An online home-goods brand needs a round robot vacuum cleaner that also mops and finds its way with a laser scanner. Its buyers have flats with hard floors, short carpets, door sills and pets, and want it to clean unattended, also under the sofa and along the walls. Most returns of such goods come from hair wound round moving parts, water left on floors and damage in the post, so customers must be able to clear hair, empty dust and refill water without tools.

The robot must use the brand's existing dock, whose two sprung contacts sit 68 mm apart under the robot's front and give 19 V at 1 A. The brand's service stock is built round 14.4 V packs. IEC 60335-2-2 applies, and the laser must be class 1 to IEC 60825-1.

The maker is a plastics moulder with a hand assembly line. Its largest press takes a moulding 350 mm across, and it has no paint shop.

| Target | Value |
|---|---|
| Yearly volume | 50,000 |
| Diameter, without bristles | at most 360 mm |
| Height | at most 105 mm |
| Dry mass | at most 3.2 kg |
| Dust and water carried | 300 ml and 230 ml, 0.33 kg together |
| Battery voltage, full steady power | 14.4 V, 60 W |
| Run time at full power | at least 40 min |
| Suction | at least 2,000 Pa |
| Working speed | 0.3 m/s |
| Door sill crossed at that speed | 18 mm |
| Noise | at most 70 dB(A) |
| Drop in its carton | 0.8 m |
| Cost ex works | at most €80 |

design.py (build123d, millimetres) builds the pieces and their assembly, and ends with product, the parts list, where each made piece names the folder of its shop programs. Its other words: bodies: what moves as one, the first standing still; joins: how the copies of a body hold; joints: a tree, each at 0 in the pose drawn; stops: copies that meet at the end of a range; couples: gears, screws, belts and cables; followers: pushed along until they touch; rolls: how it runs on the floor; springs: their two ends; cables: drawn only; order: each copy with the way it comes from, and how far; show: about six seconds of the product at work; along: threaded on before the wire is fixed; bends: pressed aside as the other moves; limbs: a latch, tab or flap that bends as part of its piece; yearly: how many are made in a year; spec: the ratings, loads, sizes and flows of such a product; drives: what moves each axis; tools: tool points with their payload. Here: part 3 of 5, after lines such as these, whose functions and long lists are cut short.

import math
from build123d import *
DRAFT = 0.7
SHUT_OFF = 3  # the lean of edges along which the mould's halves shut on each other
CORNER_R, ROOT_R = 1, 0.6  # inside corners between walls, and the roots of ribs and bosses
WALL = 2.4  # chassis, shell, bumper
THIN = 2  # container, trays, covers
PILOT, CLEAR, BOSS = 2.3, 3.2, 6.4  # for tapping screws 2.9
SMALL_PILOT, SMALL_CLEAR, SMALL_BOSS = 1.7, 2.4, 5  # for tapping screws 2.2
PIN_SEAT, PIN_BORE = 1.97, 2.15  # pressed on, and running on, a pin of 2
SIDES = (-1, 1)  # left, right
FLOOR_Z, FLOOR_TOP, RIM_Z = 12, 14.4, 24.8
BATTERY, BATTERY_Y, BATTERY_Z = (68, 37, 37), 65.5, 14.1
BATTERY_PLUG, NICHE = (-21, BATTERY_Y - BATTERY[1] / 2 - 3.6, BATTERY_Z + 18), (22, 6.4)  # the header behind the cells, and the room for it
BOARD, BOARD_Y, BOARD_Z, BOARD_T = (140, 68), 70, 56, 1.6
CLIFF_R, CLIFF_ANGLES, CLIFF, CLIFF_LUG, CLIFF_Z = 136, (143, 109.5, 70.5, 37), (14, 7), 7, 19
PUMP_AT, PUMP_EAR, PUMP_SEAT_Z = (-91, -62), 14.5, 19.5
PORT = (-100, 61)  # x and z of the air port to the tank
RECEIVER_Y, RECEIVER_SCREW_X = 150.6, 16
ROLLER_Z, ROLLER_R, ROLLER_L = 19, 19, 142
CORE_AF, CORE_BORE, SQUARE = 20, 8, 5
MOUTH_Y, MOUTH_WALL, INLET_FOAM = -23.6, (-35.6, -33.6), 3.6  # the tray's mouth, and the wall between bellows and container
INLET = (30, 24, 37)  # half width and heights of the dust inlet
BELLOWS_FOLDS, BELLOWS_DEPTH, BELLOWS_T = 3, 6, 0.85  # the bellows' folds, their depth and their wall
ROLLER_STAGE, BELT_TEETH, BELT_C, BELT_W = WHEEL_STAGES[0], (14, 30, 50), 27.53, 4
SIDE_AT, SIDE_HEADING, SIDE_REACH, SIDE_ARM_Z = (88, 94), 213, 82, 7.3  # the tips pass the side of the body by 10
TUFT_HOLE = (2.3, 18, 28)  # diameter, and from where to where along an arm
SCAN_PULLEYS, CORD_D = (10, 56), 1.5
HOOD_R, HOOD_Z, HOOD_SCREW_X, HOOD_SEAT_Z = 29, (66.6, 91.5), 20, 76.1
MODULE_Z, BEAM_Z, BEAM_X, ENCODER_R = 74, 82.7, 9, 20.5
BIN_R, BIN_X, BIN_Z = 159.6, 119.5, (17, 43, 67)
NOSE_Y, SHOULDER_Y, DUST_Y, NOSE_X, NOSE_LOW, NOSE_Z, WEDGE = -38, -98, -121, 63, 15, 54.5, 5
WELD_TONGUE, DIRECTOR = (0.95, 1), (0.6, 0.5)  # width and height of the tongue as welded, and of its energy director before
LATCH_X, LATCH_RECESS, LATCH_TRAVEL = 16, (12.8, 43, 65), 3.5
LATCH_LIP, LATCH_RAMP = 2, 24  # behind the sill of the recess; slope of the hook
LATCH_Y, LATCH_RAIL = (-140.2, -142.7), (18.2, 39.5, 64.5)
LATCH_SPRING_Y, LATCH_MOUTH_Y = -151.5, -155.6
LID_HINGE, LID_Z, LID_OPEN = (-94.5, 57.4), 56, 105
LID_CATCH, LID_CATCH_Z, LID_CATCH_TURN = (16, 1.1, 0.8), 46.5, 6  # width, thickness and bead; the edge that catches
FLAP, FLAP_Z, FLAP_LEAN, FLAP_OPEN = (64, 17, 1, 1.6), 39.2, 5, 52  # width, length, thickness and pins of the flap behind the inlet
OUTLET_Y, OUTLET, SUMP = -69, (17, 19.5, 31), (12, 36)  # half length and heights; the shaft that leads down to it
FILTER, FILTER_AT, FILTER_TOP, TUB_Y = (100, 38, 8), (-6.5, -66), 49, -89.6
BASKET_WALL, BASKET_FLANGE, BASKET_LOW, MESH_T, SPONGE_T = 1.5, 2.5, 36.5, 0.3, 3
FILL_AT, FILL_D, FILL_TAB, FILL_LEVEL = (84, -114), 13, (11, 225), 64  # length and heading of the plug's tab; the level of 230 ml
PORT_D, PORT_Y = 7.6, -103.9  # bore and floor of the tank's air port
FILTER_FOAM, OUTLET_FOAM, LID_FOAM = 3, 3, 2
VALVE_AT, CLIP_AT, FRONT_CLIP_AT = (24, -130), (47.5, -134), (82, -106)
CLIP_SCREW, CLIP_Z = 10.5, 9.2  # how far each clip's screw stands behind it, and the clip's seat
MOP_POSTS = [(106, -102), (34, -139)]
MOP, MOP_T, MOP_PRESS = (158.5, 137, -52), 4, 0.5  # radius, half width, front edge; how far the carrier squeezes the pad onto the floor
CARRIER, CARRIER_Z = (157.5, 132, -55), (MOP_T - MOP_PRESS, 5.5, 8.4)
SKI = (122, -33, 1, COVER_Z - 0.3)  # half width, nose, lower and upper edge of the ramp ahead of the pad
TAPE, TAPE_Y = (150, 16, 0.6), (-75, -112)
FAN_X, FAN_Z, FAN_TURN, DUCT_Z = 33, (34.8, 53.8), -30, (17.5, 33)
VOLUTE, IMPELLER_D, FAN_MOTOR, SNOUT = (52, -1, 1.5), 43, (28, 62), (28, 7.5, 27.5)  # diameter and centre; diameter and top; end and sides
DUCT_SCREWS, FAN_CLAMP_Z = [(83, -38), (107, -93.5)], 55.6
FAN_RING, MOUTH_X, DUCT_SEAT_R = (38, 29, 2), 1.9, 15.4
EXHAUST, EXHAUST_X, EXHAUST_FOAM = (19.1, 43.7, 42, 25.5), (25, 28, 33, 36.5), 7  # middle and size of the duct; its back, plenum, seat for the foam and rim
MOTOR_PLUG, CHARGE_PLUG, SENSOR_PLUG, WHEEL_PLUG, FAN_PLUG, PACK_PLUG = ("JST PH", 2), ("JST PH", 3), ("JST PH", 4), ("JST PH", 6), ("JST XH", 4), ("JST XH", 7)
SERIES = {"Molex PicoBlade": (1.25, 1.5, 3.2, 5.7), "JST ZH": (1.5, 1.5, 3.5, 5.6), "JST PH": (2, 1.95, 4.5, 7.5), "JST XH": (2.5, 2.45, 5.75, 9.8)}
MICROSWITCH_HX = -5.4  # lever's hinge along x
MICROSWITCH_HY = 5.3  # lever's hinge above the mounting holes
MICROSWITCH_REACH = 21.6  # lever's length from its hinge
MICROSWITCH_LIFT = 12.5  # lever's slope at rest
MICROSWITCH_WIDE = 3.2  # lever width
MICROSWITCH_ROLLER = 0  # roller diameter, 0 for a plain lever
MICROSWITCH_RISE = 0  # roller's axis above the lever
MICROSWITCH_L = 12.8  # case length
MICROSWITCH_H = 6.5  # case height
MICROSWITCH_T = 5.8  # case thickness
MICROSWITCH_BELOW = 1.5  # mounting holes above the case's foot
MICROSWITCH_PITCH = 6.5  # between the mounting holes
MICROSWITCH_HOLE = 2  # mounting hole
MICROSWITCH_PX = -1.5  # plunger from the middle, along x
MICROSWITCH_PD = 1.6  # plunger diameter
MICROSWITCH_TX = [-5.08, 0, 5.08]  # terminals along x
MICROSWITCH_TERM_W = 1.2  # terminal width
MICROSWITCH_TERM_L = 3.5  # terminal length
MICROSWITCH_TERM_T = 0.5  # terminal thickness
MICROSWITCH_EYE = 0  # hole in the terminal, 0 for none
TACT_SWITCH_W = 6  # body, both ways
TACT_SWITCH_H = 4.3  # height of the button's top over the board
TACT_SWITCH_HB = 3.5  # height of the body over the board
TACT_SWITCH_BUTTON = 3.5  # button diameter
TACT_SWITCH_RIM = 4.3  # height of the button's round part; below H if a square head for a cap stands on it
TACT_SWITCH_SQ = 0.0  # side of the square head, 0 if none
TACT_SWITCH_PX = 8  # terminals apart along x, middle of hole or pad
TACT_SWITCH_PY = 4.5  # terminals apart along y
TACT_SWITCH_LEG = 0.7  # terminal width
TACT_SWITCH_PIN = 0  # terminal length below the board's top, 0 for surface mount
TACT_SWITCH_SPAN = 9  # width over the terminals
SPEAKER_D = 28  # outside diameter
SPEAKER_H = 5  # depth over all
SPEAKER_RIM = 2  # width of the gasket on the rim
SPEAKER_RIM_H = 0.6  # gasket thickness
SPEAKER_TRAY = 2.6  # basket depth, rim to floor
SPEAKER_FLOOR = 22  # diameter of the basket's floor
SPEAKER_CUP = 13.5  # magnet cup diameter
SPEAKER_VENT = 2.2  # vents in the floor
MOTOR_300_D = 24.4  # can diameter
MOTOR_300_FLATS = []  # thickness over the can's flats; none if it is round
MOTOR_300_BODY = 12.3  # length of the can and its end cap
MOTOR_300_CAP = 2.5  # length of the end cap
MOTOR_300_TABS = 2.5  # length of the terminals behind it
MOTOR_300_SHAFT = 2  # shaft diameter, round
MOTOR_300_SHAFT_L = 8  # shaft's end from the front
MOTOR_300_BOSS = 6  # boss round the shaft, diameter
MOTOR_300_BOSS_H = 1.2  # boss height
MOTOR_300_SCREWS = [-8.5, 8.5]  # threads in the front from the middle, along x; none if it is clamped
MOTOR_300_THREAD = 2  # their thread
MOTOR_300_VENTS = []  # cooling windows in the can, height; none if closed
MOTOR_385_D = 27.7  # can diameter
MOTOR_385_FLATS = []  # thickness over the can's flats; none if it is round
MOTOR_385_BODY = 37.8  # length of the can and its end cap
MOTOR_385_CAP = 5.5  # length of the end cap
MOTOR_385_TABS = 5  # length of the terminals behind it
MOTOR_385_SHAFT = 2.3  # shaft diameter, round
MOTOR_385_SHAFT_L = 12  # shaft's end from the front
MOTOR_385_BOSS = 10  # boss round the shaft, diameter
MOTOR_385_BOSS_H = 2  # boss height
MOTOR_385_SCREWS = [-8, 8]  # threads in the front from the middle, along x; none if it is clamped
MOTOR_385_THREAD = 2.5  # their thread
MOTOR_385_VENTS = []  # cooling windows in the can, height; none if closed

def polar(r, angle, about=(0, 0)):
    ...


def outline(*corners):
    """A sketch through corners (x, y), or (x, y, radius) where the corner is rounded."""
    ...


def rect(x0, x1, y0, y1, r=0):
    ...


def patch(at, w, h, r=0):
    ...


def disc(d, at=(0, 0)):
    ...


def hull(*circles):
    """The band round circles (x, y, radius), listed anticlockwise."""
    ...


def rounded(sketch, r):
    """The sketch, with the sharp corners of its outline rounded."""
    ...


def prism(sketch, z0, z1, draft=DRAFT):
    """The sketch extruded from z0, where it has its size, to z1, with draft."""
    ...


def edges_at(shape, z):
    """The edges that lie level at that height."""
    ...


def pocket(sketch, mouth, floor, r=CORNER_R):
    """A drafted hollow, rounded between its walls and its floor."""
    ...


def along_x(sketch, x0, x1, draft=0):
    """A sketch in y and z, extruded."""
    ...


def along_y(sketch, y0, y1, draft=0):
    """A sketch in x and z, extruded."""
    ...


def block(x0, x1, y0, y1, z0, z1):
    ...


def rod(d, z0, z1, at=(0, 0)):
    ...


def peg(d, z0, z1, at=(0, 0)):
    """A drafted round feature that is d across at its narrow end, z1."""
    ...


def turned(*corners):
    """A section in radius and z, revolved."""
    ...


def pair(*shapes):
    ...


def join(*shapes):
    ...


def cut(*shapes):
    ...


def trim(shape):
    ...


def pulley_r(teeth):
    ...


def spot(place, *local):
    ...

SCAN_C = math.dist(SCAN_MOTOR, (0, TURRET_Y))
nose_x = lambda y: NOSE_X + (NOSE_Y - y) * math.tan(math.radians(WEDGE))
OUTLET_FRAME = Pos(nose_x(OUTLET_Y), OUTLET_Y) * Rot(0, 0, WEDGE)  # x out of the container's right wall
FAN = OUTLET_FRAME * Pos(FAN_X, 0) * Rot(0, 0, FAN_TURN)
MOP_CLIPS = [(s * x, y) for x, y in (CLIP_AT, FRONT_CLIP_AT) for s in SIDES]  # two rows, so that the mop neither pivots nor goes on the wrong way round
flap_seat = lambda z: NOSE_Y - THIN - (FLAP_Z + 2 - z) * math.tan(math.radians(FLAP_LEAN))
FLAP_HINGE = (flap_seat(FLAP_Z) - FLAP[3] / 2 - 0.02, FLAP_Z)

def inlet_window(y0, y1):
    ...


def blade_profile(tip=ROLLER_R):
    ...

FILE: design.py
# ================================================================ Container

def nose_plan(inset, rear, front=NOSE_Y, r=3):
    y = front - inset
    return outline((-nose_x(rear) + inset, rear, r), (nose_x(rear) - inset, rear, r), (nose_x(y) - inset, y, r), (-nose_x(y) + inset, y, r))


def tank_plan(inset):
    return disc(2 * (BIN_R - inset)) & rect(-BIN_X + inset, BIN_X - inset, -170, SHOULDER_Y - inset, max(2 - inset, 1.5))


def bin_plan(inset=0):
    return tank_plan(inset) + nose_plan(inset, DUST_Y, r=4 - inset)


def water_plan(grow=0):
    dry = [nose_plan(grow, DUST_Y - THIN + grow, r=4 - grow), rect(grow - LATCH_RAIL[0] - 2.4, LATCH_RAIL[0] + 2.4 - grow, -170, LATCH_Y[0] + 2.4 - grow, 2 - grow),
           *pair(patch(CLIP_AT, 15 - 2 * grow, 14 - 2 * grow, 2.5 - grow))]
    return rounded(tank_plan(THIN - grow) - dry, 1.5 + grow)


def dust_plan(grow=0):
    return nose_plan(THIN - grow, DUST_Y - grow, r=2 + grow)


def sump_plan(grow=0):
    """The shaft in which the clean air goes down from the filter to the outlet."""
    return OUTLET_FRAME * patch((-THIN - SUMP[0] / 2, 0), SUMP[0] + 2 * grow, SUMP[1] + 2 * grow, 1.5 + grow)


def weld_lines(start, end):
    """Bands in the walls, from start to end off their inner face: one closed round the water, one round each well for a rear clip, and those round dust and sump."""
    nose = (dust_plan(end) - dust_plan(start)) & rect(-100, 100, SHOULDER_Y + 0.5, 0)
    return [*(water_plan(end) - water_plan(start)).faces(), *(nose + (sump_plan(end) - sump_plan(start))).faces()]


def latch_pocket(z):
    return prism(rect(-LATCH_X - 0.5, LATCH_X + 0.5, -170, LATCH_Y[0] + 0.4), BIN_Z[1], z)


def latch_groove(z):
    return prism(rect(-LATCH_RAIL[0] - 0.4, LATCH_RAIL[0] + 0.4, LATCH_Y[1] - 0.4, LATCH_Y[0] + 0.4), BIN_Z[1], z)


def bin_windows(reach=3):
    """The dust inlet and the air outlet, drawn out so far ahead and to the right."""
    (half, low, high), wall = OUTLET, nose_x(OUTLET_Y)
    return [inlet_window(NOSE_Y - 6, NOSE_Y + reach), along_x(rect(OUTLET_Y - half + 0.6, OUTLET_Y + half - 0.6, low, high, 0.6), wall - THIN - 2, wall + reach)]


def flap_slot(inset=0):
    return rect(FLAP[0] / 2 - 1, FLAP[0] / 2 + 5, FLAP_HINGE[0] - FLAP[3] / 2 - 0.2 + inset, FLAP_HINGE[0] + FLAP[3] / 2 + 0.15 - inset)


def clip_pocket(reach=1):
    """The room for the barbs of the right front clip, open toward the bay."""
    (x, y), floor = FRONT_CLIP_AT, BIN_Z[0] + THIN
    return along_y(rect(x - 5.5, x + 5.5, floor + 0.04, floor + 4), y - 5, SHOULDER_Y + reach, -DRAFT)

def make_container_base(welded=True):
    """As moulded, the tongue carries an energy director, which the ultrasonic weld melts down into it."""
    (low, seam, _), (wide, high) = BIN_Z, WELD_TONGUE
    floor, dust_floor = low + THIN, NOSE_LOW + THIN
    with BuildPart() as base:
        join(prism(bin_plan(), seam, low))
        trim(turned((0, low), (BIN_R - 1.5, low), (BIN_R + 1, low + 2.5), (BIN_R + 1, seam), (0, seam)))
        join(prism(nose_plan(0, DUST_Y - THIN, r=4), seam, NOSE_LOW))
        cut(pocket(water_plan(), seam, floor), pocket(dust_plan(), seam, dust_floor), *pair(prism(patch(CLIP_AT, 11, 10, 1), seam, floor)))
        # the sump's walls; the flap's leaning seat and the ears for its pins
        sump = OUTLET_FRAME * prism(rect(-THIN - SUMP[0] - THIN - 0.3, -1, -SUMP[1] / 2 - THIN - 0.3, SUMP[1] / 2 + THIN + 0.3), dust_floor - 1, seam)
        seat = outline((NOSE_Y - 1, dust_floor - 1), (NOSE_Y - 1, FLAP_Z + 2), (flap_seat(FLAP_Z + 2), FLAP_Z + 2),
                       (flap_seat(dust_floor), dust_floor, CORNER_R), *((flap_seat(dust_floor) - 2, z) for z in (dust_floor, dust_floor - 1)))
        join(sump, along_x(seat, -FLAP[0] / 2 - 1, FLAP[0] / 2 + 1), *pair(prism(rect(FLAP[0] / 2, FLAP[0] / 2 + 2.9, FLAP_HINGE[0] - 3, NOSE_Y - 1), dust_floor - 1, seam - 0.2)))
        cut(pocket(sump_plan(), seam, dust_floor), *pair(prism(flap_slot(), FLAP_Z - FLAP[3] / 2 - 0.03, seam, -DRAFT)))
        melt = 0 if welded else DIRECTOR[0] * DIRECTOR[1] / 2 / wide
        join(*(prism(band, seam - 0.5, seam + high - melt, 0) for band in weld_lines(0, wide)))
        if not welded:
            join(*(prism(band, seam, seam + high - melt + DIRECTOR[1], 0) for band in weld_lines(wide / 2 - DIRECTOR[0] / 4, wide / 2 + DIRECTOR[0] / 4)))
        cut(latch_pocket(floor), latch_groove(LATCH_RAIL[1] - LATCH_TRAVEL), block(-LATCH_X - 0.2, LATCH_X + 0.2, -170, LATCH_MOUTH_Y, low - 1, floor + 1), *bin_windows())
        # peg for the latch's spring, collars for the drip valves, roofs over the front clips
        x, y = FRONT_CLIP_AT
        join(peg(4.6, floor - 1, floor + 4, (0, LATCH_SPRING_Y)), *pair(rod(8, floor - 1, floor + 1, VALVE_AT), prism(rect(x - 7.5, x + 7.5, y - 7, SHOULDER_Y - 1), floor - 1, floor + 6)))
        cut(rod(2, floor, floor + 5, (0, LATCH_SPRING_Y)), *pair(rod(4, low - 1, floor + 2, VALVE_AT), clip_pocket(), *(prism(patch(at, 8.6, 7), low - 1, floor + 0.5, 0) for at in (CLIP_AT, FRONT_CLIP_AT))))
    return base.part


def lid_opening(grow=0):
    """The tub for the filter, which the lid shuts."""
    return nose_plan(THIN + 0.3 - grow, TUB_Y - grow, r=2 + grow)


def filter_plan(grow=0):
    return patch(FILTER_AT, FILTER[0] + 2 * grow, FILTER[1] + 2 * grow, 1 + grow)


def fill_recess(grow=0):
    """Takes the plug's flange, and a fingernail beyond its tab."""
    return hull((*FILL_AT, FILL_D / 2 + 3.75 + grow), (*polar(FILL_TAB[0] + 3.5, FILL_TAB[1], FILL_AT), 4 + grow))


def make_container_top():
    (_, seam, high), (wide, _, bead) = BIN_Z, LID_CATCH
    with BuildPart() as top:
        join(prism(tank_plan(0.15), seam, high), prism(nose_plan(0.15, DUST_Y, r=3.85), seam, NOSE_Z))
        fillet([edge for edge in edges_at(top, NOSE_Z) if edge.center().Y < SHOULDER_Y], CORNER_R)
        cut(pocket(water_plan(), seam, high - THIN), pocket(nose_plan(THIN, DUST_Y, TUB_Y, 2), seam, NOSE_Z - THIN), *pair(pocket(patch(CLIP_AT, 11, 10, 1), seam, high - THIN, ROOT_R)))
        cut(pocket(nose_plan(THIN + 0.3, DUST_Y + 0.3, SHOULDER_Y + 0.2, 2), NOSE_Z - 3, high - THIN))
        # the tub, whose floor is open for the filter's basket and over the sump
        cut(pocket(lid_opening(), NOSE_Z, seam + THIN, ROOT_R), prism(filter_plan(BASKET_WALL + 0.2), seam - 1, seam + THIN + 1, 0), prism(sump_plan(-0.2), seam - 1, seam + THIN + 1, 0))
        cut(*(prism(band, seam - 1, seam + WELD_TONGUE[1], 0) for band in weld_lines(-0.3, WELD_TONGUE[0] + 0.1)))
        cut(latch_pocket(high + 1), latch_groove(LATCH_RAIL[2]))
        # the filler's seat, which ends at the level of 230 ml, and the boss of the air port
        join(prism(fill_recess(1.75), FILL_LEVEL, high - 1, 0),
             along_y(hull((*PORT, 5.5), (PORT[0], high, 5.7)), SHOULDER_Y, PORT_Y - 5) & prism(rect(PORT[0] - 7, PORT[0] + 7, PORT_Y - 3.1, SHOULDER_Y - 1), high - 1, seam))
        # ears for the lid's hinge, the bead for its catch, pegs that shut the flap's pins in
        ear = along_x(hull((*LID_HINGE, 2.2), (LID_HINGE[0], NOSE_Z - 2, 2.6)), 40, 60) & prism(rect(50, 54, -110, -80), NOSE_Z - 1, 70)
        barb = outline((NOSE_Y - 1, LID_CATCH_Z + 0.05), (NOSE_Y + bead - 0.2, LID_CATCH_Z + 0.05), (NOSE_Y + bead - 0.2, LID_CATCH_Z + 1), (NOSE_Y - 1, LID_CATCH_Z + 5.5))
        join(*pair(ear, prism(flap_slot(0.2) & rect(FLAP[0] / 2 + 0.4, FLAP[0] / 2 + 2.6, -60, 0), FLAP_Z + 1.05, seam + 1.5, 0)), along_x(barb, 3.3 - wide / 2, wide / 2 - 3.3))
        cut(prism(fill_recess(), high - 2, high + 1, 0), peg(FILL_D - 0.1, high, FILL_LEVEL - 1, FILL_AT),
            along_y(disc(4, PORT), PORT_Y - 4, PORT_Y + 1), along_y(disc(PORT_D, PORT), PORT_Y, SHOULDER_Y + 1, -DRAFT), *pair(along_x(disc(PIN_BORE, LID_HINGE), 49, 55)))
    return top.part


def lid_catch_window():
    half = LID_CATCH[0] / 2 - 3
    return along_y(rect(-half, half, LID_CATCH_Z, LID_CATCH_Z + 5.5), NOSE_Y - 1, NOSE_Y + 10)


def make_dust_lid():
    (wide, thick, _), top = LID_CATCH, LID_Z + THIN
    with BuildPart() as lid:
        join(prism(lid_opening(THIN), LID_Z, top, 0))
        gusset = outline((LID_HINGE[0], LID_Z + 1), (-72, LID_Z + 1), (-74, top), (-90, LID_Z + 3), (LID_HINGE[0], LID_Z + 3.4))
        join(*pair(along_x(hull((*LID_HINGE, 2.1), (-90, LID_Z + 1, 1)) + gusset, 39, 49.7)))  # knuckles
        # the catch: a loop that snaps over the bead on the front wall, with a lip for a fingernail
        y, foot = NOSE_Y + 0.1, LID_CATCH_Z - 2.2
        loop = outline((y - 2, top), (y - 2, LID_Z), (y - 0.15, LID_Z), (y, foot + 0.8), (y + 0.4, foot), (y + 2.6, foot), (y + 2.6, foot + 1.1), (y + thick, foot + 1.4), (y + thick - 0.15, top, 0.8))
        join(along_x(loop, -wide, wide) & prism(rect(-wide / 2, wide / 2, y - 4, y + 4), top, foot))
        # ribs that hold filter and basket down; the clean air runs along them to the sump
        join(*(prism(patch((FILTER_AT[0], FILTER_AT[1] + s * FILTER[1] / 2), FILTER[0] - 10, 1.4), LID_Z + 1, FILTER_TOP + 0.02) for s in SIDES))
        cut(lid_catch_window(), *pair(along_x(disc(PIN_SEAT, LID_HINGE), 42, 51)))
    return lid.part


def make_lid_gasket():
    with BuildPart() as gasket:
        join(prism(lid_opening(THIN - 0.2) - lid_opening(-1.2), 0, LID_FOAM, 0))
    return gasket.part


def make_inlet_flap():
    """Hangs against its seat until the fan draws it open; drawn flat, about its pins."""
    wide, long, thick, d = FLAP
    with BuildPart() as flap:
        join(block(0.3 - wide / 2, wide / 2 - 0.3, -long, 0, -d / 2, thick - d / 2), along_x(disc(d), -wide / 2 - 2.6, wide / 2 + 2.6))
    return flap.part


def make_mesh_frame():
    """The basket for mesh, sponge and filter; it hangs in the container's roof, clear of the dust, and is lifted out by its tab to empty the container."""
    floor = FILTER_TOP - FILTER[2] - SPONGE_T - MESH_T
    with BuildPart() as basket:
        join(prism(filter_plan(BASKET_WALL), FILTER_TOP, BASKET_LOW), prism(filter_plan(BASKET_WALL + BASKET_FLANGE), FILTER_TOP - THIN, FILTER_TOP, 0))
        join(prism(patch((FILTER_AT[0] - FILTER[0] / 2 - 1.2, FILTER_AT[1]), 1.6, 20), FILTER_TOP - 1, LID_Z - 1))
        cut(prism(filter_plan(), FILTER_TOP, floor))
        with BuildSketch(Plane.XY.offset(BASKET_LOW)), Locations(FILTER_AT), GridLocations(FILTER[0] / 4 - 0.5, FILTER[1] / 2 - 1, 4, 2):
            RectangleRounded(FILTER[0] / 4 - 2.2, FILTER[1] / 2 - 2.7, 1)
        extrude(amount=floor - BASKET_LOW, mode=Mode.SUBTRACT)
    return basket.part


def make_filter_mesh():
    with BuildPart() as mesh:
        join(prism(filter_plan(-0.3), 0, MESH_T, 0))
    return mesh.part


def make_filter_sponge():
    with BuildPart() as sponge:
        join(prism(filter_plan(), 0, SPONGE_T, 0))
    return sponge.part


def make_fill_plug():
    r = FILL_D / 2
    with BuildPart() as plug:
        join(turned((0, -0.1), (r + 3.4, -0.1, 0.6), (r + 3.4, -2), (r + 0.45, -2), (r + 0.4, -6.6), (r - 0.5, -8), (r - 1.8, -8), (r - 1.7, -2), (0, -2)),
             prism(hull((0, 0, 6), (*polar(*FILL_TAB), 3)), -2, -0.1, 0))
    return plug.part


def latch_face(inset=0):
    low, seam, high = BIN_Z
    r = BIN_R - inset
    return turned((0, low), (r - 0.3, low), (r, seam), (r - 0.4, high), (0, high))


def latch_recess():
    half, sill, lintel = LATCH_RECESS
    return Plane.XZ * pocket(rect(-half, half, sill, lintel, 2), 161, -LATCH_Y[1])


def latch_sink():
    """The floor is sunk behind the sill, which the finger pulls by; it widens to a window in the back."""
    (half, sill, _), span = LATCH_RECESS, (THIN + 0.4 - BIN_R, LATCH_Y[0] + 1)
    return along_y(rect(2.9 - half, half - 2.9, 0, sill + 0.3), *span, -SHUT_OFF) & along_y(rect(-half, half, sill - LATCH_LIP, 80), *span, -DRAFT)


def make_latch():
    """The strip in the middle of the container: a finger in the recess pushes it down, and its hook leaves the shell's lip."""
    low, _, high = BIN_Z
    (back, rail), sill = LATCH_Y, LATCH_RECESS[1]
    under, ramp = sill - LATCH_LIP - THIN, 4.3 / math.tan(math.radians(LATCH_RAMP))
    with BuildPart() as latch:
        join(along_y(rect(-LATCH_X, LATCH_X, low + 0.3, high - 0.05), -161, -150) - latch_face(THIN), along_y(rect(-LATCH_X - 1, LATCH_X + 1, under, high - 0.05), -158, back, DRAFT))
        fillet(max((edge for edge in latch.edges() if abs(edge.center().Z - under) < 0.1 and edge.geom_type != GeomType.LINE), key=lambda edge: edge.length), CORNER_R)
        trim(latch_face())
        trim(along_y(rect(-LATCH_X, LATCH_X, 0, 80), back, -161, DRAFT))  # the flanks are drafted toward the face
        join(along_y(rect(-LATCH_RAIL[0], LATCH_RAIL[0], *LATCH_RAIL[1:]), rail, back),
             along_x(outline((-156, high - 1), (-156, high + 3.3), (-155, high + 3.3), (ramp - 155, high - 1)), -10, 10) & along_y(rect(-8, 8, 60, 80), -156, -144, DRAFT),
             *pair(along_y(rect(3.6, 5, under - 3, under + 1), -158, -147, DRAFT)))  # rails, hook, cheeks for the spring
        cut(latch_recess(), latch_sink())
        chevron = outline((0, -1.4), (2.6, 0.4), (2.6, 1.4), (0, -0.2), (-2.6, 1.4), (-2.6, 0.4))
        cut(*(along_y(Pos(0, sill - 4.5 - 3.6 * k) * chevron, -161, -BIN_R + 0.5) for k in range(3)))
    return latch.part


# ================================================================ Mop

def mop_sketch(sizes, inset=0):
    r, half, front = sizes
    face = (disc(2 * (r - inset)) & rect(inset - half, half - inset, -170, front - inset)).face()
    return face.fillet_2d(8 - inset, face.vertices())


def make_mop_pad():
    with BuildPart() as pad:
        join(prism(mop_sketch(MOP), 0, MOP_T, 0))
    return pad.part


def ski_section():
    _, nose, low, top = SKI
    heel, (under, floor, _) = MOP[2] + 0.5, CARRIER_Z
    return outline((CARRIER[2] - 1, under), (heel, under), (heel, low), (heel + 2, low), (nose, top - 2), (nose, top - 0.8), (nose - 2, top - 0.8), (heel + 1.9, low + 2.2), (heel + 1.8, floor), (CARRIER[2] - 1, floor))


def make_mop_carrier():
    (low, floor, rim), (half, nose, _, top) = CARRIER_Z, SKI
    ribs = [(12, -155.5), (CLIP_AT[0], -148.5), (72, -138.5), (96, -123)]  # x and rear end
    with BuildPart() as carrier:
        join(prism(mop_sketch(CARRIER), low, rim))
        fillet(carrier.faces().sort_by(Axis.Z)[-1].edges(), 0.8)
        cut(prism(mop_sketch(CARRIER, WALL), rim + 1, floor))
        # the ramp that lifts the pad onto a sill, and ribs that bear under the bottom cover as it does
        glide = outline((-88, floor - 1), (MOP[2] + 1.5, floor - 1), (MOP[2] + 1.5, 2), (nose - 1, top - 1.5), (nose - 1, top - 0.8), (nose - 5, top), (-66, top), (-88, rim - 0.4))
        join(along_x(ski_section(), -half, half), *pair(*(along_x(glide, x - 2, x + 2) & prism(rect(x - 0.75, x + 0.75, -90, 0), 1, top) for x, _ in ribs)))
        # ribs, seats for the clips, and posts that bear under the container
        join(*(block(-125, 125, y - 0.7, y + 0.7, floor - 1, rim - 0.4) for y in (-66, -88)), *pair(*(block(x - 0.7, x + 0.7, y, -88, floor - 1, rim - 0.4) for x, y in ribs)))
        join(*(peg(SMALL_BOSS, floor - 1, CLIP_Z, (x, y - CLIP_SCREW)) for x, y in MOP_CLIPS), *(prism(patch(at, 8, 2), floor - 1, CLIP_Z) for at in MOP_CLIPS), *pair(*(peg(6, floor - 1, BIN_Z[0] - 0.03, at) for at in MOP_POSTS)))
        cut(*(rod(SMALL_PILOT, low - 1, CLIP_Z + 1, (x, y - CLIP_SCREW)) for x, y in MOP_CLIPS), *pair(rod(7, low - 1, floor + 1, VALVE_AT), *(peg(3, low - 1, BIN_Z[0] - 1.6, at) for at in MOP_POSTS)),
            *(prism(patch((0, y), TAPE[0] + 1, TAPE[1] + 1), low - 1, low + TAPE[2], 0) for y in TAPE_Y))
    return carrier.part


def make_mop_clip():
    """Two arms that snap into the container's floor, and let go over ramps of 45 degrees; drawn about the middle of the slot."""
    foot, catch = CLIP_Z + 1.6, BIN_Z[0] + THIN + 0.05
    arm = [(3.35, foot), (3.35, catch - 0.15), (3.95, catch + 0.45), (3.95, catch + 0.8), (3, catch + 3), (2.2, catch + 3), (2.1, foot, 0.5)]
    with BuildPart() as clip:
        join(along_x(outline((-CLIP_SCREW - 4, CLIP_Z), (4.5, CLIP_Z), (4.5, foot), *arm, *((-c[0], *c[1:]) for c in arm[::-1]), (-CLIP_SCREW - 4, foot)), -4, 4, DRAFT))
        cut(rod(SMALL_CLEAR, 0, 12, (0, -CLIP_SCREW)))
    return clip.part


# ================================================================ Air path

def duct_pocket():
    half, low, high = OUTLET
    return along_x(rect(-half, half, low, high, 1), MOUTH_X - 1, 60, DRAFT) & prism(rect(0, FAN_X, -20, 20) + disc(2 * half, (FAN_X, 0)), 10, 40, 0)


def make_fan_duct():
    """From the container's outlet to the fan's eye. Its spigot stands in a ring of the chassis, its mouth in a notch of the bay's wall."""
    low, top = DUCT_Z
    half, middle = OUTLET[0] + 2.4, (FAN_X, 0)
    with BuildPart() as duct:
        join(prism(outline((0, -half), (FAN_X + half, -half, half - 0.5), (FAN_X + half, half, half - 0.5), (0, half)), low, top))
        join(prism(rect(0, MOUTH_X + 2.2, -half - 1.2, half + 1.2), low - 1.2, top + 1.2), prism(disc(2 * DUCT_SEAT_R - 0.3, middle) - disc(2 * DUCT_SEAT_R - 3.5, middle), low - 2, low + 0.5, 0))
        cut(block(-5, MOUTH_X, -30, 30, 10, 40), duct_pocket())
        join(rod(FAN_RING[1] - 0.1, top - 1, top + 1.2, middle))  # centres the lower ring
        cut(peg(26, top + 2, top - 2.9, middle))
    return duct.part


def make_fan_clamp():
    """Its two screws clamp the fan between the rubber rings, and the duct under it."""
    middle, top = spot(FAN, 0, 0)[:2], FAN_CLAMP_Z + THIN
    with BuildPart() as clamp:
        join(prism(disc(FAN_RING[0] + 3, middle) + [hull((*at, 3.6), (*middle, 14)) for at in DUCT_SCREWS], FAN_CLAMP_Z, top, 0), peg(FAN_RING[1] + 4.4, top - 1, top + 2.8, middle))
        cut(peg(FAN_RING[1] + 1, top + 4, FAN_CLAMP_Z - 1, middle), *(rod(CLEAR, FAN_CLAMP_Z - 1, top + 1, at) for at in DUCT_SCREWS))
    return clamp.part


def make_exhaust_duct():
    """A rubber boot on the fan's snout. It spreads the air over the foam, which it holds against the grille; z runs along the snout."""
    (y, z, wide, high), (back, plenum, seat_at, rim), (low, top) = EXHAUST, EXHAUST_X, FAN_Z
    with BuildPart() as duct:
        join(prism(patch((y, z), wide, high, 2.5), rim, back))
        cut(prism(patch((y, z), wide - 3, high - 3, 1), rim, seat_at), prism(patch((y, z), wide - 6, high - 5, 1), seat_at, plenum))
        cut(prism(rect(SNOUT[1] + 0.15, SNOUT[2] - 0.15, low + 0.15, top - 0.15), back - 1, plenum + 1, 0))
    return duct.part


def bellows_sections(outer, grow=0):
    """The outer or the inner face of the folds, whose tips are as wide as the wall."""
    (half, low, high), length = INLET, MOUTH_Y - MOUTH_WALL[1]
    pitch = (length - 2) / BELLOWS_FOLDS
    tip, flat = BELLOWS_DEPTH * BELLOWS_T / pitch, BELLOWS_T / 2
    fold = [(pitch / 2 - flat, BELLOWS_DEPTH), (pitch / 2 + flat, BELLOWS_DEPTH), (pitch, tip)] if outer else [(flat, 0), (pitch / 2, BELLOWS_DEPTH - tip), (pitch - flat, 0)]
    folds = [(1 + k * pitch + z, r) for k in range(BELLOWS_FOLDS) for z, r in fold]
    return [Pos(0, 0, z) * patch((0, 0), 2 * (half + r + grow), high - low + 2 * (r + grow), 1 + r + grow) for z, r in ([(1, tip), *folds] if outer else [(0, 0), *folds, (length, 0)])]


def make_inlet_bellows():
    """Bonded by its flanges to the tray and to the bay's wall, with the head on its skids; of 30 Shore A, it lets the head float without friction."""
    length = MOUTH_Y - MOUTH_WALL[1]
    with BuildPart() as bellows:
        loft(bellows_sections(outer=True), ruled=True)
        loft(bellows_sections(outer=False), ruled=True, mode=Mode.SUBTRACT)
        join(*(prism(frame_sketch(*INLET, 3.2), z, z + 1, 0) for z in (0, length - 1)))
    return bellows.part


def frame_sketch(half, low, high, web):
    return patch((0, 0), 2 * (half + web), high - low + 2 * web, 2) - patch((0, 0), 2 * half, high - low, 1)


def make_inlet_gasket():
    with BuildPart() as gasket:
        join(prism(frame_sketch(*INLET, 4.1), 0, INLET_FOAM, 0))
    return gasket.part


def make_outlet_gasket():
    with BuildPart() as gasket:
        join(prism(frame_sketch(*OUTLET, 3.1), 0, OUTLET_FOAM, 0))
    return gasket.part


def make_filter_gasket():
    """Lies under the basket's flange, so that no air passes beside the filter."""
    with BuildPart() as gasket:
        join(prism(filter_plan(BASKET_WALL + BASKET_FLANGE + 0.4) - filter_plan(BASKET_WALL - 0.2), 0, FILTER_FOAM, 0))
    return gasket.part


def make_fan_ring():
    with BuildPart() as ring:
        with BuildSketch():
            Circle(FAN_RING[0] / 2)
            Circle(FAN_RING[1] / 2, mode=Mode.SUBTRACT)
        extrude(amount=FAN_RING[2])
    return ring.part


def make_exhaust_foam():
    with BuildPart() as foam:
        with BuildSketch():
            RectangleRounded(EXHAUST[2] - 2.6, EXHAUST[3] - 2.6, 1)
        extrude(amount=EXHAUST_FOAM)
    return foam.part


def make_port_seal():
    """Sits in the bay's wall and takes the pump's tube; the bead on its nose seals in the bore of the tank's air port, whatever the latch's play."""
    with BuildPart() as seal:
        join(turned((2.5, -3.6), (3.4, -3.6), (4.2, -2.4), (4.2, -1.8), (3.75, -1.2), (3.75, 1), (3, 1), (3, 2.9), (4.4, 2.9), (4.4, 4.2), (3.1, 4.2), (3, 8), (1.8, 8), (1.8, 4), (1.2, 4), (1.2, 1), (2.4, -0.4)))
    return seal.part


# ================================================================ Bought parts

def screw(d, length, head_d, head_h, point):
    with BuildPart() as part:
        join(turned((0, -length), (0.1 * d if point > 1 else 0.38 * d, -length), (d / 2, point - length), (d / 2, 0), (head_d / 2, 0), (head_d / 2, 0.5 * head_h), (0.33 * head_d, head_h), (0, head_h)))
        cut(*(Rot(0, 0, turn) * along_y(outline((-0.27 * head_d, head_h + 0.1), (0, 0.3 * head_h), (0.27 * head_d, head_h + 0.1)), -0.1 * d, 0.1 * d) for turn in (0, 90)))
    return part.part


def make_screw(length=9.5):
    return screw(2.9, length, 5.5, 2.4, 2.3)


def make_small_screw():
    return screw(2.2, 6.5, 4.2, 1.8, 1.8)


def make_switch_screw():
    return screw(1.7, 9.5, 3.2, 1.4, 1.35)


def make_motor_screw():
    return screw(2.5, 4, 5, 2.1, 0.3)


def make_small_motor_screw():
    return screw(2, 4, 4, 1.6, 0.25)


def dowel(d, length):
    with BuildPart() as pin:
        Cylinder(d / 2, length, align=(Align.CENTER, Align.CENTER, Align.MIN))
        chamfer(pin.edges().filter_by(GeomType.CIRCLE), d / 10)
    return pin.part


def sleeve(bore, outside, length):
    """A bush, washer or bearing ring."""
    with BuildPart() as part:
        with BuildSketch():
            Circle(outside / 2)
            Circle(bore / 2, mode=Mode.SUBTRACT)
        extrude(amount=length)
        if length > 3:
            chamfer(part.edges().filter_by(GeomType.CIRCLE), 0.2)
    return part.part


def make_e_clip():
    with BuildPart() as clip:
        join(prism(disc(7) - disc(3.2) - outline((0, -1.3), (4, -1.6), (4, 1.6), (0, 1.3)), 0, 0.6, 0))
    return clip.part


def belt_point(s, h):
    """The point s along the toothed belt, clockwise from the top of the small pulley, and h outside its pitch line."""
    r1, r2 = (pulley_r(n) for n in BELT_TEETH[:2])
    a = math.asin((r1 - r2) / BELT_C)
    run, wrap = BELT_C * math.cos(a), r2 * (math.pi - 2 * a)
    if s < run:
        return (r1 + h) * math.sin(a) + s * math.cos(a), (r1 + h) * math.cos(a) - s * math.sin(a)
    if s < run + wrap:
        return polar(r2 + h, 90 - math.degrees(a + (s - run) / r2), (BELT_C, 0))
    if s < 2 * run + wrap:
        return BELT_C + (r2 + h) * math.sin(a) - (s - run - wrap) * math.cos(a), -(r2 + h) * math.cos(a) - (s - run - wrap) * math.sin(a)
    return polar(r1 + h, math.degrees(a - (s - 2 * run - wrap) / r1) - 90)


def make_toothed_belt():
    tooth = [(-0.66, -0.25), (-0.46, -0.7), (-0.2, -0.94), (0.2, -0.94), (0.46, -0.7), (0.66, -0.25)]
    back = hull((0, 0, pulley_r(BELT_TEETH[0]) + 0.38), (BELT_C, 0, pulley_r(BELT_TEETH[1]) + 0.38))
    with BuildPart() as belt:
        join(prism(back - outline(*(belt_point(2 * k + 1 + u, h) for k in range(BELT_TEETH[2]) for u, h in tooth)), -BELT_W / 2, BELT_W / 2, 0))
    return belt.part


def make_round_belt():
    path = hull((0, 0, SCAN_PULLEYS[0] / 2), (SCAN_C, 0, SCAN_PULLEYS[1] / 2)).outer_wire()
    with BuildPart() as belt:
        with BuildSketch(Plane(path @ 0, z_dir=path % 0)):
            Circle(CORD_D / 2)
        sweep(path=path)
    return belt.part


def make_bristle_strip():
    """Tufts that lean in a chevron, on a root for the core's T-slot."""
    with BuildPart() as strip:
        join(prism(outline(*blade_profile(0)), -ROLLER_L / 2, ROLLER_L / 2, 0))
        join(*(Pos(CORE_AF / 2, 0, 4.5 * k) * Rot(0, 0, 3.2 * abs(k) - 24) * along_x(disc(1.7), 0, ROLLER_R - CORE_AF / 2, -4) for k in range(-15, 16)))
    return strip.part


def make_side_tuft():
    """Drawn as the floor bends it; free, its tip hangs 3 lower."""
    _, root, tip = TUFT_HOLE
    with BuildPart() as tuft:
        join(along_x(disc(2.4, (0, SIDE_ARM_Z)), root + 0.2, tip + 1))
        with BuildSketch(Plane.YZ.offset(tip + 1)), Locations((0, SIDE_ARM_Z)):
            Circle(1.2)
        with BuildSketch(Plane.YZ.offset(SIDE_REACH)), Locations((0, 0.8)):
            Ellipse(3.6, 0.8)
        loft()
    return tuft.part


def make_fan():
    """Brushless centrifugal blower: volute with its snout toward +x, eye underneath, motor on top."""
    (low, top), (d, *middle), (end, y0, y1) = FAN_Z, VOLUTE, SNOUT
    with BuildPart() as fan:
        join(prism(disc(d, middle) + rect(middle[0], end, y0, y1), low, top, 0), rod(FAN_MOTOR[0], top, FAN_MOTOR[1]))
        cut(prism(disc(d - 3, middle) + rect(middle[0], end + 1, y0 + 1.5, y1 - 1.5), low + 1.5, top - 1.5, 0), rod(26, low - 1, low + 2), rod(3.05, top - 2, top + 4))
    return fan.part


def make_impeller():
    (low, top), r = FAN_Z, IMPELLER_D / 2
    with BuildPart() as impeller:
        join(turned((0, top + 3.9), (1.5, top + 3.9), (1.5, top - 2), (r, top - 2), (r, top - 3), (7, top - 3.5), (2, top - 9), (0, top - 9)), turned((12.5, low + 2), (r, low + 5), (r, low + 6), (12.5, low + 3)))
        join(*(Rot(0, 0, 40 * k) * prism(outline((9.4, 0), (10.2, -0.4), (16.1, 6.2), (17.4, 12.1), (16.5, 12.3), (15.2, 6.6)), top - 2.5, low + 5.2, 0) for k in range(9)))
    return impeller.part


def make_air_pump():
    with BuildPart() as pump:
        join(rod(20, PUMP_SEAT_Z - 3, 42), prism(patch((0, 0), 20, 20, 5), 42, 57, 0), prism(hull(*((0, s * PUMP_EAR, 3) for s in SIDES)), PUMP_SEAT_Z, PUMP_SEAT_Z + 1.8, 0))
        join(rod(7, 56, PORT[1] + 3), along_y(disc(2.4, (0, PORT[1])), 0, -9), *(block(s * 4 - 0.2, s * 4 + 0.2, 9, 12.5, 34, 36.4) for s in SIDES))
        cut(*(rod(SMALL_CLEAR, 15, 25, (0, s * PUMP_EAR)) for s in SIDES))
    return pump.part


def make_air_tube():
    """From the pump's nozzle to the seal at the tank's port."""
    (x0, y0), (x1, z), y1 = (PUMP_AT[0], PUMP_AT[1] - 4), PORT, SHOULDER_Y + 3.5
    with BuildPart() as tube:
        with BuildLine() as way:
            Line((x0, y0, z), (x0, y0 - 5, z))
            bend = TangentArc((x0, y0 - 5, z), ((x0 + x1) / 2, (y0 + y1 - 1) / 2, z), tangent=(0, -1, 0))
            TangentArc(bend @ 1, (x1, y1 + 4, z), tangent=bend % 1)
            Line((x1, y1 + 4, z), (x1, y1, z))
        with BuildSketch(Plane((x0, y0, z), z_dir=(0, -1, 0))):
            Circle(2)
            Circle(1, mode=Mode.SUBTRACT)
        sweep(path=way.wire())
    return tube.part


def make_battery():
    """Four 18650 cells, two by two, in a sleeve; the protection board with its JST XH header lies on their rear face."""
    length, wide, high = BATTERY
    with BuildPart() as pack:
        join(along_x(patch((0, high / 2), wide, high, 9), -length / 2, length / 2))
        cut(*(along_x(disc(5, at), -40, 40) for at in ((0, -1.2), (0, high + 1.2), (-wide / 2 - 1.2, high / 2), (wide / 2 + 1.2, high / 2))))
        x, y, z = BATTERY_PLUG
        join(block(x - 10.3, x + 10.3, -wide / 2 - 0.75, 1 - wide / 2, 9, high - 9), Pos(x, y - BATTERY_Y, z - BATTERY_Z) * socket(PACK_PLUG))
    return pack.part


def make_range_module():
    """Board, optics frame with laser and lens, and the light barrier for the angle."""
    with BuildPart() as module:
        join(rod(50, MODULE_Z, MODULE_Z + 1.2), block(-14.5, 14.5, -12, 10, MODULE_Z + 1.2, BEAM_Z + 5.5), *(along_y(disc(d, (s * BEAM_X, BEAM_Z)), 9, 22.5) for s, d in zip(SIDES, (7, 9))))
        join(prism(patch((0, -ENCODER_R), 4, 7), MODULE_Z - 10, MODULE_Z, 0))
        cut(prism(patch((0, -ENCODER_R), 5, 2.8), MODULE_Z - 11, MODULE_Z - 7, 0), *(rod(SMALL_CLEAR, 70, 80, (s * HOOD_SCREW_X, 0)) for s in SIDES))
    return module.part


def make_rocker_housing():
    with BuildPart() as housing:
        join(prism(patch((0, 0), 15, 10.5, 1), 0, 1.5, 0), block(-6.6, 6.6, -4.1, 4.1, -10.5, 0), *(block(x - 0.4, x + 0.4, -1.4, 1.4, -16.5, -10) for x in (0, 5)))
        join(*pair(along_y(outline((6.55, -1.7), (7.3, -2.4), (6.55, -6.8)), -1.9, 1.9)))  # snap wedges
        cut(block(-5.6, 5.6, -3.4, 3.4, -4, 2), along_y(disc(1.3, (0, 0.75)), -3.85, 3.85))
    return housing.part


def make_rocker():
    with BuildPart() as rocker:
        join(along_y(disc(10.9) & outline((0, 1.05), (5.45, 2.1), (5.45, -2), (-5.45, -2), (-5.45, 2.1)), -3.25, 3.25), along_y(disc(1.2), -3.8, 3.8))
    return rocker.part


def make_charging_socket():
    with BuildPart() as socket:
        join(turned((0, -12), (4, -12), (4, 0), (5.1, 0), (5.1, 1.5, 0.4), (1.95, 1.5), (1.95, -7.5), (0.65, -7.5), (0.65, 0), (0, 0)), *(block(x - 0.2, x + 0.2, -1, 1, -16, -11) for x in (-2, 2)))
    return socket.part


def make_socket_nut():
    with BuildPart() as nut:
        with BuildSketch():
            RegularPolygon(5, 6, major_radius=False)
            Circle(4, mode=Mode.SUBTRACT)
        extrude(amount=2)
    return nut.part


def make_drop_sensor():
    with BuildPart() as sensor:
        join(prism(patch((0, 0), *CLIFF, 1), FLOOR_Z + 0.4, CLIFF_Z + 4, 0), prism(hull((0, -CLIFF_LUG, 2.6), (0, 0, 3.3)), CLIFF_Z, CLIFF_Z + 1.6, 0))
        cut(rod(SMALL_CLEAR, 15, 25, (0, -CLIFF_LUG)), *pair(rod(4, FLOOR_Z, FLOOR_Z + 2, (3.3, 0))))
    return sensor.part


def make_wall_sensor():
    with BuildPart() as sensor:
        join(prism(rect(-3.5, 5, 4, 18, 1), 0, 8, 0), prism(hull((0, 0, 3.2), (0, 7, 3.2)), 0, 2, 0))
        cut(rod(CLEAR, -1, 3), *(along_x(disc(4, (y, 4)), 3.5, 6) for y in (7.7, 14.3)))
    return sensor.part


def make_dock_receiver():
    """z points at the window."""
    with BuildPart() as module:
        join(prism(patch((0, 0), 38, 12, 1), -BOARD_T, 0, 0), *(block(x - 2.5, x + 2.5, -3, 3, 0, 4.5) for x in (-7, 0, 7)), block(-5, 5, -2.2, 2.2, -BOARD_T - 4, -BOARD_T))
        cut(*(rod(SMALL_CLEAR, -3, 1, (s * RECEIVER_SCREW_X, 0)) for s in SIDES))
    return module.part


def plug_height(plug):
    return SERIES[plug[0]][3]


def socket(plug):
    """A keyed header with its plug in it."""
    (pitch, margin, deep, high), ways = SERIES[plug[0]], plug[1]
    half, side = pitch * (ways - 1) / 2 + margin, deep / 2
    with BuildPart() as part:
        join(block(-half, half, -side, side, 0, high - 1.5), block(0.6 - half, half - 0.6, 0.65 - side, side - 0.65, high - 1.5, high))
        cut(block(1.4 - half, half - 1.4, -side - 0.05, 0.55 - side, 2.5, high - 1.4))
    return part.part


def make_filter():
    """Its rim has a band of foam, by which it grips in the basket"""
    _, wide, high = FILTER
    with BuildPart() as cassette:
        join(prism(filter_plan(0.02), high, 0))
        cut(*(Pos(*FILTER_AT) * along_y(outline((x - 1.4, z), (x, z + way * 3.6), (x + 1.4, z)), 2 - wide / 2, wide / 2 - 2) for z, way in ((high + 0.1, -1), (-0.1, 1)) for x in range(-45, 46, 3)))  # pleats
    return cassette.part


def make_drip_valve():
    with BuildPart() as valve:
        join(turned((1, 1), (3.6, 1), (3.6, 0), (2.15, 0), (2.15, -3.05), (2.6, -3.3), (2.05, -5), (0.7, -9), (0, -9), (0, -7.5), (1, -5)))
    return valve.part


def make_hook_tape():
    with BuildPart() as tape:
        Box(*TAPE, align=(Align.CENTER, Align.CENTER, Align.MIN))
    return tape.part


def make_microswitch_case():
    top = MICROSWITCH_H - MICROSWITCH_BELOW
    with BuildPart() as case:
        with Locations((0, top - MICROSWITCH_H / 2, MICROSWITCH_T / 2)):
            Box(MICROSWITCH_L, MICROSWITCH_H, MICROSWITCH_T)
        chamfer(case.edges().filter_by(Axis.Z), 0.4)
        with Locations((-MICROSWITCH_PITCH / 2, 0, MICROSWITCH_T / 2), (MICROSWITCH_PITCH / 2, 0, MICROSWITCH_T / 2)):
            Cylinder(MICROSWITCH_HOLE / 2, MICROSWITCH_T, mode=Mode.SUBTRACT)
        with Locations((MICROSWITCH_PX, top - 1.4, MICROSWITCH_T / 2)):
            Box(MICROSWITCH_PD + 0.9, 2.8, MICROSWITCH_PD + 0.1, mode=Mode.SUBTRACT)  # the plunger's guide
        with Locations((MICROSWITCH_HX, MICROSWITCH_HY, MICROSWITCH_T / 2)):
            Cylinder(0.65, MICROSWITCH_WIDE + 0.2, mode=Mode.SUBTRACT)  # groove for the lever's hinge
        with BuildSketch(Plane.XY.offset(MICROSWITCH_T - 1.2)):
            with Locations((0, top - MICROSWITCH_H / 2)):
                Rectangle(MICROSWITCH_L, MICROSWITCH_H)
                Rectangle(MICROSWITCH_L - 0.4, MICROSWITCH_H - 0.4, mode=Mode.SUBTRACT)
        extrude(amount=0.15, mode=Mode.SUBTRACT)  # joint of case and cover
    return case.part


def make_microswitch_lever():
    under = (MICROSWITCH_PX - MICROSWITCH_HX) * math.tan(math.radians(MICROSWITCH_LIFT)) + MICROSWITCH_HY  # the lever's height over the plunger
    foot = MICROSWITCH_H - MICROSWITCH_BELOW - 1
    with BuildPart() as lever:
        with Locations(Location((MICROSWITCH_HX, MICROSWITCH_HY, MICROSWITCH_T / 2), (0, 0, MICROSWITCH_LIFT))):
            Cylinder(0.6, MICROSWITCH_WIDE)  # rolled end, the hinge
            with Locations((MICROSWITCH_REACH / 2, 0, 0)):
                Box(MICROSWITCH_REACH, 0.3, MICROSWITCH_WIDE)
            if MICROSWITCH_ROLLER:
                with Locations((MICROSWITCH_REACH, MICROSWITCH_RISE / 2 + 0.3, MICROSWITCH_WIDE / 2 - 0.15), (MICROSWITCH_REACH, MICROSWITCH_RISE / 2 + 0.3, 0.15 - MICROSWITCH_WIDE / 2)):
                    Box(2, MICROSWITCH_RISE + 0.9, 0.3)  # ears
                with Locations((MICROSWITCH_REACH, MICROSWITCH_RISE, 0)):
                    Cylinder(MICROSWITCH_ROLLER / 2, MICROSWITCH_WIDE - 0.6)
                    Cylinder(0.6, MICROSWITCH_WIDE + 0.4)
        with Locations(Location((MICROSWITCH_PX, (under - 0.1 + foot) / 2, MICROSWITCH_T / 2), (90, 0, 0))):
            Cylinder(MICROSWITCH_PD / 2, under - 0.1 - foot)  # the plunger, which follows the lever
    return lever.part

def make_microswitch_terminals():
    with BuildPart() as tabs:
        with Locations(*[(x, -MICROSWITCH_BELOW - MICROSWITCH_TERM_L / 2, MICROSWITCH_T / 2) for x in MICROSWITCH_TX]):
            Box(MICROSWITCH_TERM_T, MICROSWITCH_TERM_L, MICROSWITCH_TERM_W)
        if MICROSWITCH_EYE:
            with Locations(*[Location((x, -MICROSWITCH_BELOW - MICROSWITCH_TERM_L + 2.2, MICROSWITCH_T / 2), (0, 90, 0)) for x in MICROSWITCH_TX]):
                Cylinder(MICROSWITCH_EYE / 2, 2, mode=Mode.SUBTRACT)
    return tabs.part


def make_tact_switch_body():
    side, pin = TACT_SWITCH_W / 2, TACT_SWITCH_PX / 2
    leg = [(side - 0.3, 1), (side - 0.3, 1.3), (side + 0.7, 1.3), (side + 0.7, 0.3), (TACT_SWITCH_SPAN / 2, 0.3), (TACT_SWITCH_SPAN / 2, 0), (side + 0.4, 0), (side + 0.4, 1)]
    if TACT_SWITCH_PIN:  # kinked, so that it holds in the board until it is soldered
        leg = [(side - 0.3, 1), (side - 0.3, 1.3), (pin + 0.15, 1.3), (pin + 0.15, 0), (TACT_SWITCH_SPAN / 2, -1), (pin + 0.15, -2), (pin + 0.1, -TACT_SWITCH_PIN),
               (pin - 0.1, -TACT_SWITCH_PIN), (pin - 0.15, -2), (TACT_SWITCH_SPAN / 2 - 0.3, -1), (pin - 0.15, 0), (pin - 0.15, 1)]
    with BuildPart() as body:
        with Locations((0, 0, (TACT_SWITCH_HB - 0.4) / 2)):
            Box(TACT_SWITCH_W, TACT_SWITCH_W, TACT_SWITCH_HB - 0.4)
        with Locations((0, 0, TACT_SWITCH_HB - 0.2)):
            Box(TACT_SWITCH_W - 0.3, TACT_SWITCH_W - 0.3, 0.4)  # the steel cover
        with Locations(*[(s * 0.38 * TACT_SWITCH_W, t * 0.38 * TACT_SWITCH_W, TACT_SWITCH_HB + 0.1) for s in (-1, 1) for t in (-1, 1)]):
            Cylinder(0.07 * TACT_SWITCH_W, 0.2)  # the pegs that rivet it on
        with Locations((0, 0, TACT_SWITCH_HB)):
            Cylinder(TACT_SWITCH_BUTTON / 2 + 0.1, 2.6, mode=Mode.SUBTRACT)
        for y in (-TACT_SWITCH_PY / 2, TACT_SWITCH_PY / 2):
            with BuildSketch(Plane.XZ.offset(y)):
                with BuildLine():
                    Polyline(*leg, close=True)
                make_face()
                mirror(about=Plane.YZ)
            extrude(amount=TACT_SWITCH_LEG / 2, both=True)
    return body.part


def make_tact_switch_button():
    with BuildPart() as button:
        with Locations((0, 0, TACT_SWITCH_HB - 0.8)):
            Cylinder(TACT_SWITCH_BUTTON / 2, TACT_SWITCH_RIM - TACT_SWITCH_HB + 0.8, align=(Align.CENTER, Align.CENTER, Align.MIN))
        chamfer(button.faces().sort_by(Axis.Z)[-1].edges(), 0.15)
        if TACT_SWITCH_SQ:
            with Locations((0, 0, (TACT_SWITCH_RIM + TACT_SWITCH_H) / 2)):
                Box(TACT_SWITCH_SQ, TACT_SWITCH_SQ, TACT_SWITCH_H - TACT_SWITCH_RIM)  # a cap presses onto it
    return button.part


def make_speaker_basket():
    a, b, g = SPEAKER_D / 2 - SPEAKER_RIM - 0.8, SPEAKER_FLOOR / 2, -SPEAKER_RIM_H
    with BuildPart() as basket:
        with BuildSketch(Plane.XZ):  # 0.5 mm sheet, pressed to a tray with a flat rim
            with BuildLine():
                Polyline((0, -SPEAKER_TRAY), (b, -SPEAKER_TRAY), (a, g), (SPEAKER_D / 2, g), (SPEAKER_D / 2, g - 0.5), (a + 0.5, g - 0.5), (b + 0.4, -SPEAKER_TRAY - 0.5), (0, -SPEAKER_TRAY - 0.5), close=True)
            make_face()
        revolve(axis=Axis.Z)
        with PolarLocations((SPEAKER_CUP + SPEAKER_FLOOR) / 4, 6):
            Cylinder(SPEAKER_VENT / 2, 100, mode=Mode.SUBTRACT)
        with Locations((0, 0, -SPEAKER_H)):
            Cylinder(SPEAKER_CUP / 2, SPEAKER_H - SPEAKER_TRAY, align=(Align.CENTER, Align.CENTER, Align.MIN))  # the magnet in its cup
        fillet(basket.edges().group_by(Axis.Z)[0], 0.5)
    return basket.part


def make_speaker_cone():
    a, g, c = SPEAKER_D / 2 - SPEAKER_RIM, -SPEAKER_RIM_H, SPEAKER_CUP * 0.36
    roll, low = 0.07 * SPEAKER_D, -SPEAKER_TRAY + 0.6
    with BuildPart() as cone:
        with BuildSketch(Plane.XZ):  # rim, roll, cone and dome: one curve drawn twice, 0.25 mm apart
            with BuildLine():
                for up in (0, 0.25):
                    Line((a - 0.02, g + up), (a - 0.8, g + up))
                    ThreePointArc((a - 0.8, g + up), (a - 0.8 - roll / 2, g + up + 0.1 * roll), (a - 0.8 - roll, g + up))
                    Line((a - 0.8 - roll, g + up), (c, low + up))
                    ThreePointArc((c, low + up), (c / 2, low + up + 0.19 * c), (0, low + up + 0.25 * c))
                Line((a - 0.02, g), (a - 0.02, g + 0.25))
                Line((0, low + 0.25 * c), (0, low + 0.25 * c + 0.25))
            make_face()
        revolve(axis=Axis.Z)
    return cone.part


def make_speaker_gasket():
    with BuildPart() as gasket:
        Cylinder(SPEAKER_D / 2, SPEAKER_RIM_H, align=(Align.CENTER, Align.CENTER, Align.MAX))
        Cylinder(SPEAKER_D / 2 - SPEAKER_RIM, SPEAKER_RIM_H, align=(Align.CENTER, Align.CENTER, Align.MAX), mode=Mode.SUBTRACT)
    return gasket.part


def make_speaker_terminals():
    wide = (SPEAKER_FLOOR - SPEAKER_CUP) / 2 - 0.6
    with BuildPart() as terminals:
        with Locations((0, -(SPEAKER_FLOOR + SPEAKER_CUP) / 4, -SPEAKER_TRAY - 0.5)):
            Box(SPEAKER_CUP * 0.38, wide, 0.6, align=(Align.CENTER, Align.CENTER, Align.MAX))
        with Locations((-SPEAKER_CUP * 0.1, -(SPEAKER_FLOOR + SPEAKER_CUP) / 4, -SPEAKER_TRAY - 1.1), (SPEAKER_CUP * 0.1, -(SPEAKER_FLOOR + SPEAKER_CUP) / 4, -SPEAKER_TRAY - 1.1)):
            Cylinder(min(wide, SPEAKER_CUP * 0.2) * 0.4, 0.2, align=(Align.CENTER, Align.CENTER, Align.MAX))  # solder
    return terminals.part


def motor_300_helper(width, top, length):
    with BuildSketch(Plane.XY.offset(top)) as outline:
        Circle(width / 2)
        for flats in MOTOR_300_FLATS:
            Rectangle(width + 1, flats + width - MOTOR_300_D, mode=Mode.INTERSECT)
    return extrude(outline.sketch, -length)


def make_motor_300_motor(body=MOTOR_300_BODY):
    top = Align.CENTER, Align.CENTER, Align.MAX
    with BuildPart() as motor:
        add(motor_300_helper(MOTOR_300_D, 0, body - MOTOR_300_CAP))
        fillet(motor.faces().sort_by(Axis.Z)[-1].edges(), 0.9)  # the can is drawn from sheet
        add(motor_300_helper(MOTOR_300_D - 1, MOTOR_300_CAP - body, MOTOR_300_CAP))  # plastic end cap
        Cylinder(MOTOR_300_BOSS / 2, MOTOR_300_BOSS_H, align=(Align.CENTER, Align.CENTER, Align.MIN))
        Cylinder(MOTOR_300_SHAFT / 2 + 0.02, 2 * MOTOR_300_BOSS_H + 2, mode=Mode.SUBTRACT)
        with Locations((0, 0, -body)):
            Cylinder(MOTOR_300_BOSS / 2, MOTOR_300_TABS / 2, align=top)  # rear bearing
        with Locations((-MOTOR_300_D * 0.33, 0, -body), (MOTOR_300_D * 0.33, 0, -body)):
            Box(0.4, MOTOR_300_D * 0.1, MOTOR_300_TABS, align=top)  # terminals
        for x in MOTOR_300_SCREWS:
            with Locations((x, 0, 0)):
                Cylinder(MOTOR_300_THREAD / 2, 6, mode=Mode.SUBTRACT)
        for high in MOTOR_300_VENTS:
            with Locations((0, MOTOR_300_D / 2, -high), (0, -MOTOR_300_D / 2, -high)):
                Box(MOTOR_300_D * 0.35, 4, high, mode=Mode.SUBTRACT)
    return motor.part


def make_motor_300_shaft():
    with BuildPart() as shaft:
        with Locations((0, 0, -MOTOR_300_BOSS_H - 0.9)):
            Cylinder(MOTOR_300_SHAFT / 2, MOTOR_300_SHAFT_L + MOTOR_300_BOSS_H + 0.9, align=(Align.CENTER, Align.CENTER, Align.MIN))
        chamfer(shaft.edges().group_by(Axis.Z)[-1], 0.2)
    return shaft.part


def motor_385_helper(width, top, length):
    with BuildSketch(Plane.XY.offset(top)) as outline:
        Circle(width / 2)
        for flats in MOTOR_385_FLATS:
            Rectangle(width + 1, flats + width - MOTOR_385_D, mode=Mode.INTERSECT)
    return extrude(outline.sketch, -length)


def make_motor_385_motor():
    top = Align.CENTER, Align.CENTER, Align.MAX
    with BuildPart() as motor:
        add(motor_385_helper(MOTOR_385_D, 0, MOTOR_385_BODY - MOTOR_385_CAP))
        fillet(motor.faces().sort_by(Axis.Z)[-1].edges(), 0.9)  # the can is drawn from sheet
        add(motor_385_helper(MOTOR_385_D - 1, MOTOR_385_CAP - MOTOR_385_BODY, MOTOR_385_CAP))  # plastic end cap
        Cylinder(MOTOR_385_BOSS / 2, MOTOR_385_BOSS_H, align=(Align.CENTER, Align.CENTER, Align.MIN))
        Cylinder(MOTOR_385_SHAFT / 2 + 0.02, 2 * MOTOR_385_BOSS_H + 2, mode=Mode.SUBTRACT)
        with Locations((0, 0, -MOTOR_385_BODY)):
            Cylinder(MOTOR_385_BOSS / 2, MOTOR_385_TABS / 2, align=top)  # rear bearing
        with Locations((-MOTOR_385_D * 0.33, 0, -MOTOR_385_BODY), (MOTOR_385_D * 0.33, 0, -MOTOR_385_BODY)):
            Box(0.4, MOTOR_385_D * 0.1, MOTOR_385_TABS, align=top)  # terminals
        for x in MOTOR_385_SCREWS:
            with Locations((x, 0, 0)):
                Cylinder(MOTOR_385_THREAD / 2, 6, mode=Mode.SUBTRACT)
        for high in MOTOR_385_VENTS:
            with Locations((0, MOTOR_385_D / 2, -high), (0, -MOTOR_385_D / 2, -high)):
                Box(MOTOR_385_D * 0.35, 4, high, mode=Mode.SUBTRACT)
    return motor.part


def make_motor_385_shaft():
    with BuildPart() as shaft:
        with Locations((0, 0, -MOTOR_385_BOSS_H - 0.9)):
            Cylinder(MOTOR_385_SHAFT / 2, MOTOR_385_SHAFT_L + MOTOR_385_BOSS_H + 0.9, align=(Align.CENTER, Align.CENTER, Align.MIN))
        chamfer(shaft.edges().group_by(Axis.Z)[-1], 0.2)
    return shaft.part


def make_wheel_motor():
    """A motor 385 with an encoder behind it: board, magnet disc and socket."""
    rear = -MOTOR_385_BODY
    with BuildPart() as motor:
        join(make_motor_385_motor())
        join(rod(24, rear - 2.8, rear - 1.6), rod(13, rear - 6.6, rear - 2.8), block(7.2, 11, -6, 6, rear - 6.6, rear - 2.8))
    return motor.part

# ================================================================ Assembly

def on(place, x=0, y=0, z=0, turn=0):
    return place * Pos(x, y, z) * Rot(0, 0, turn)
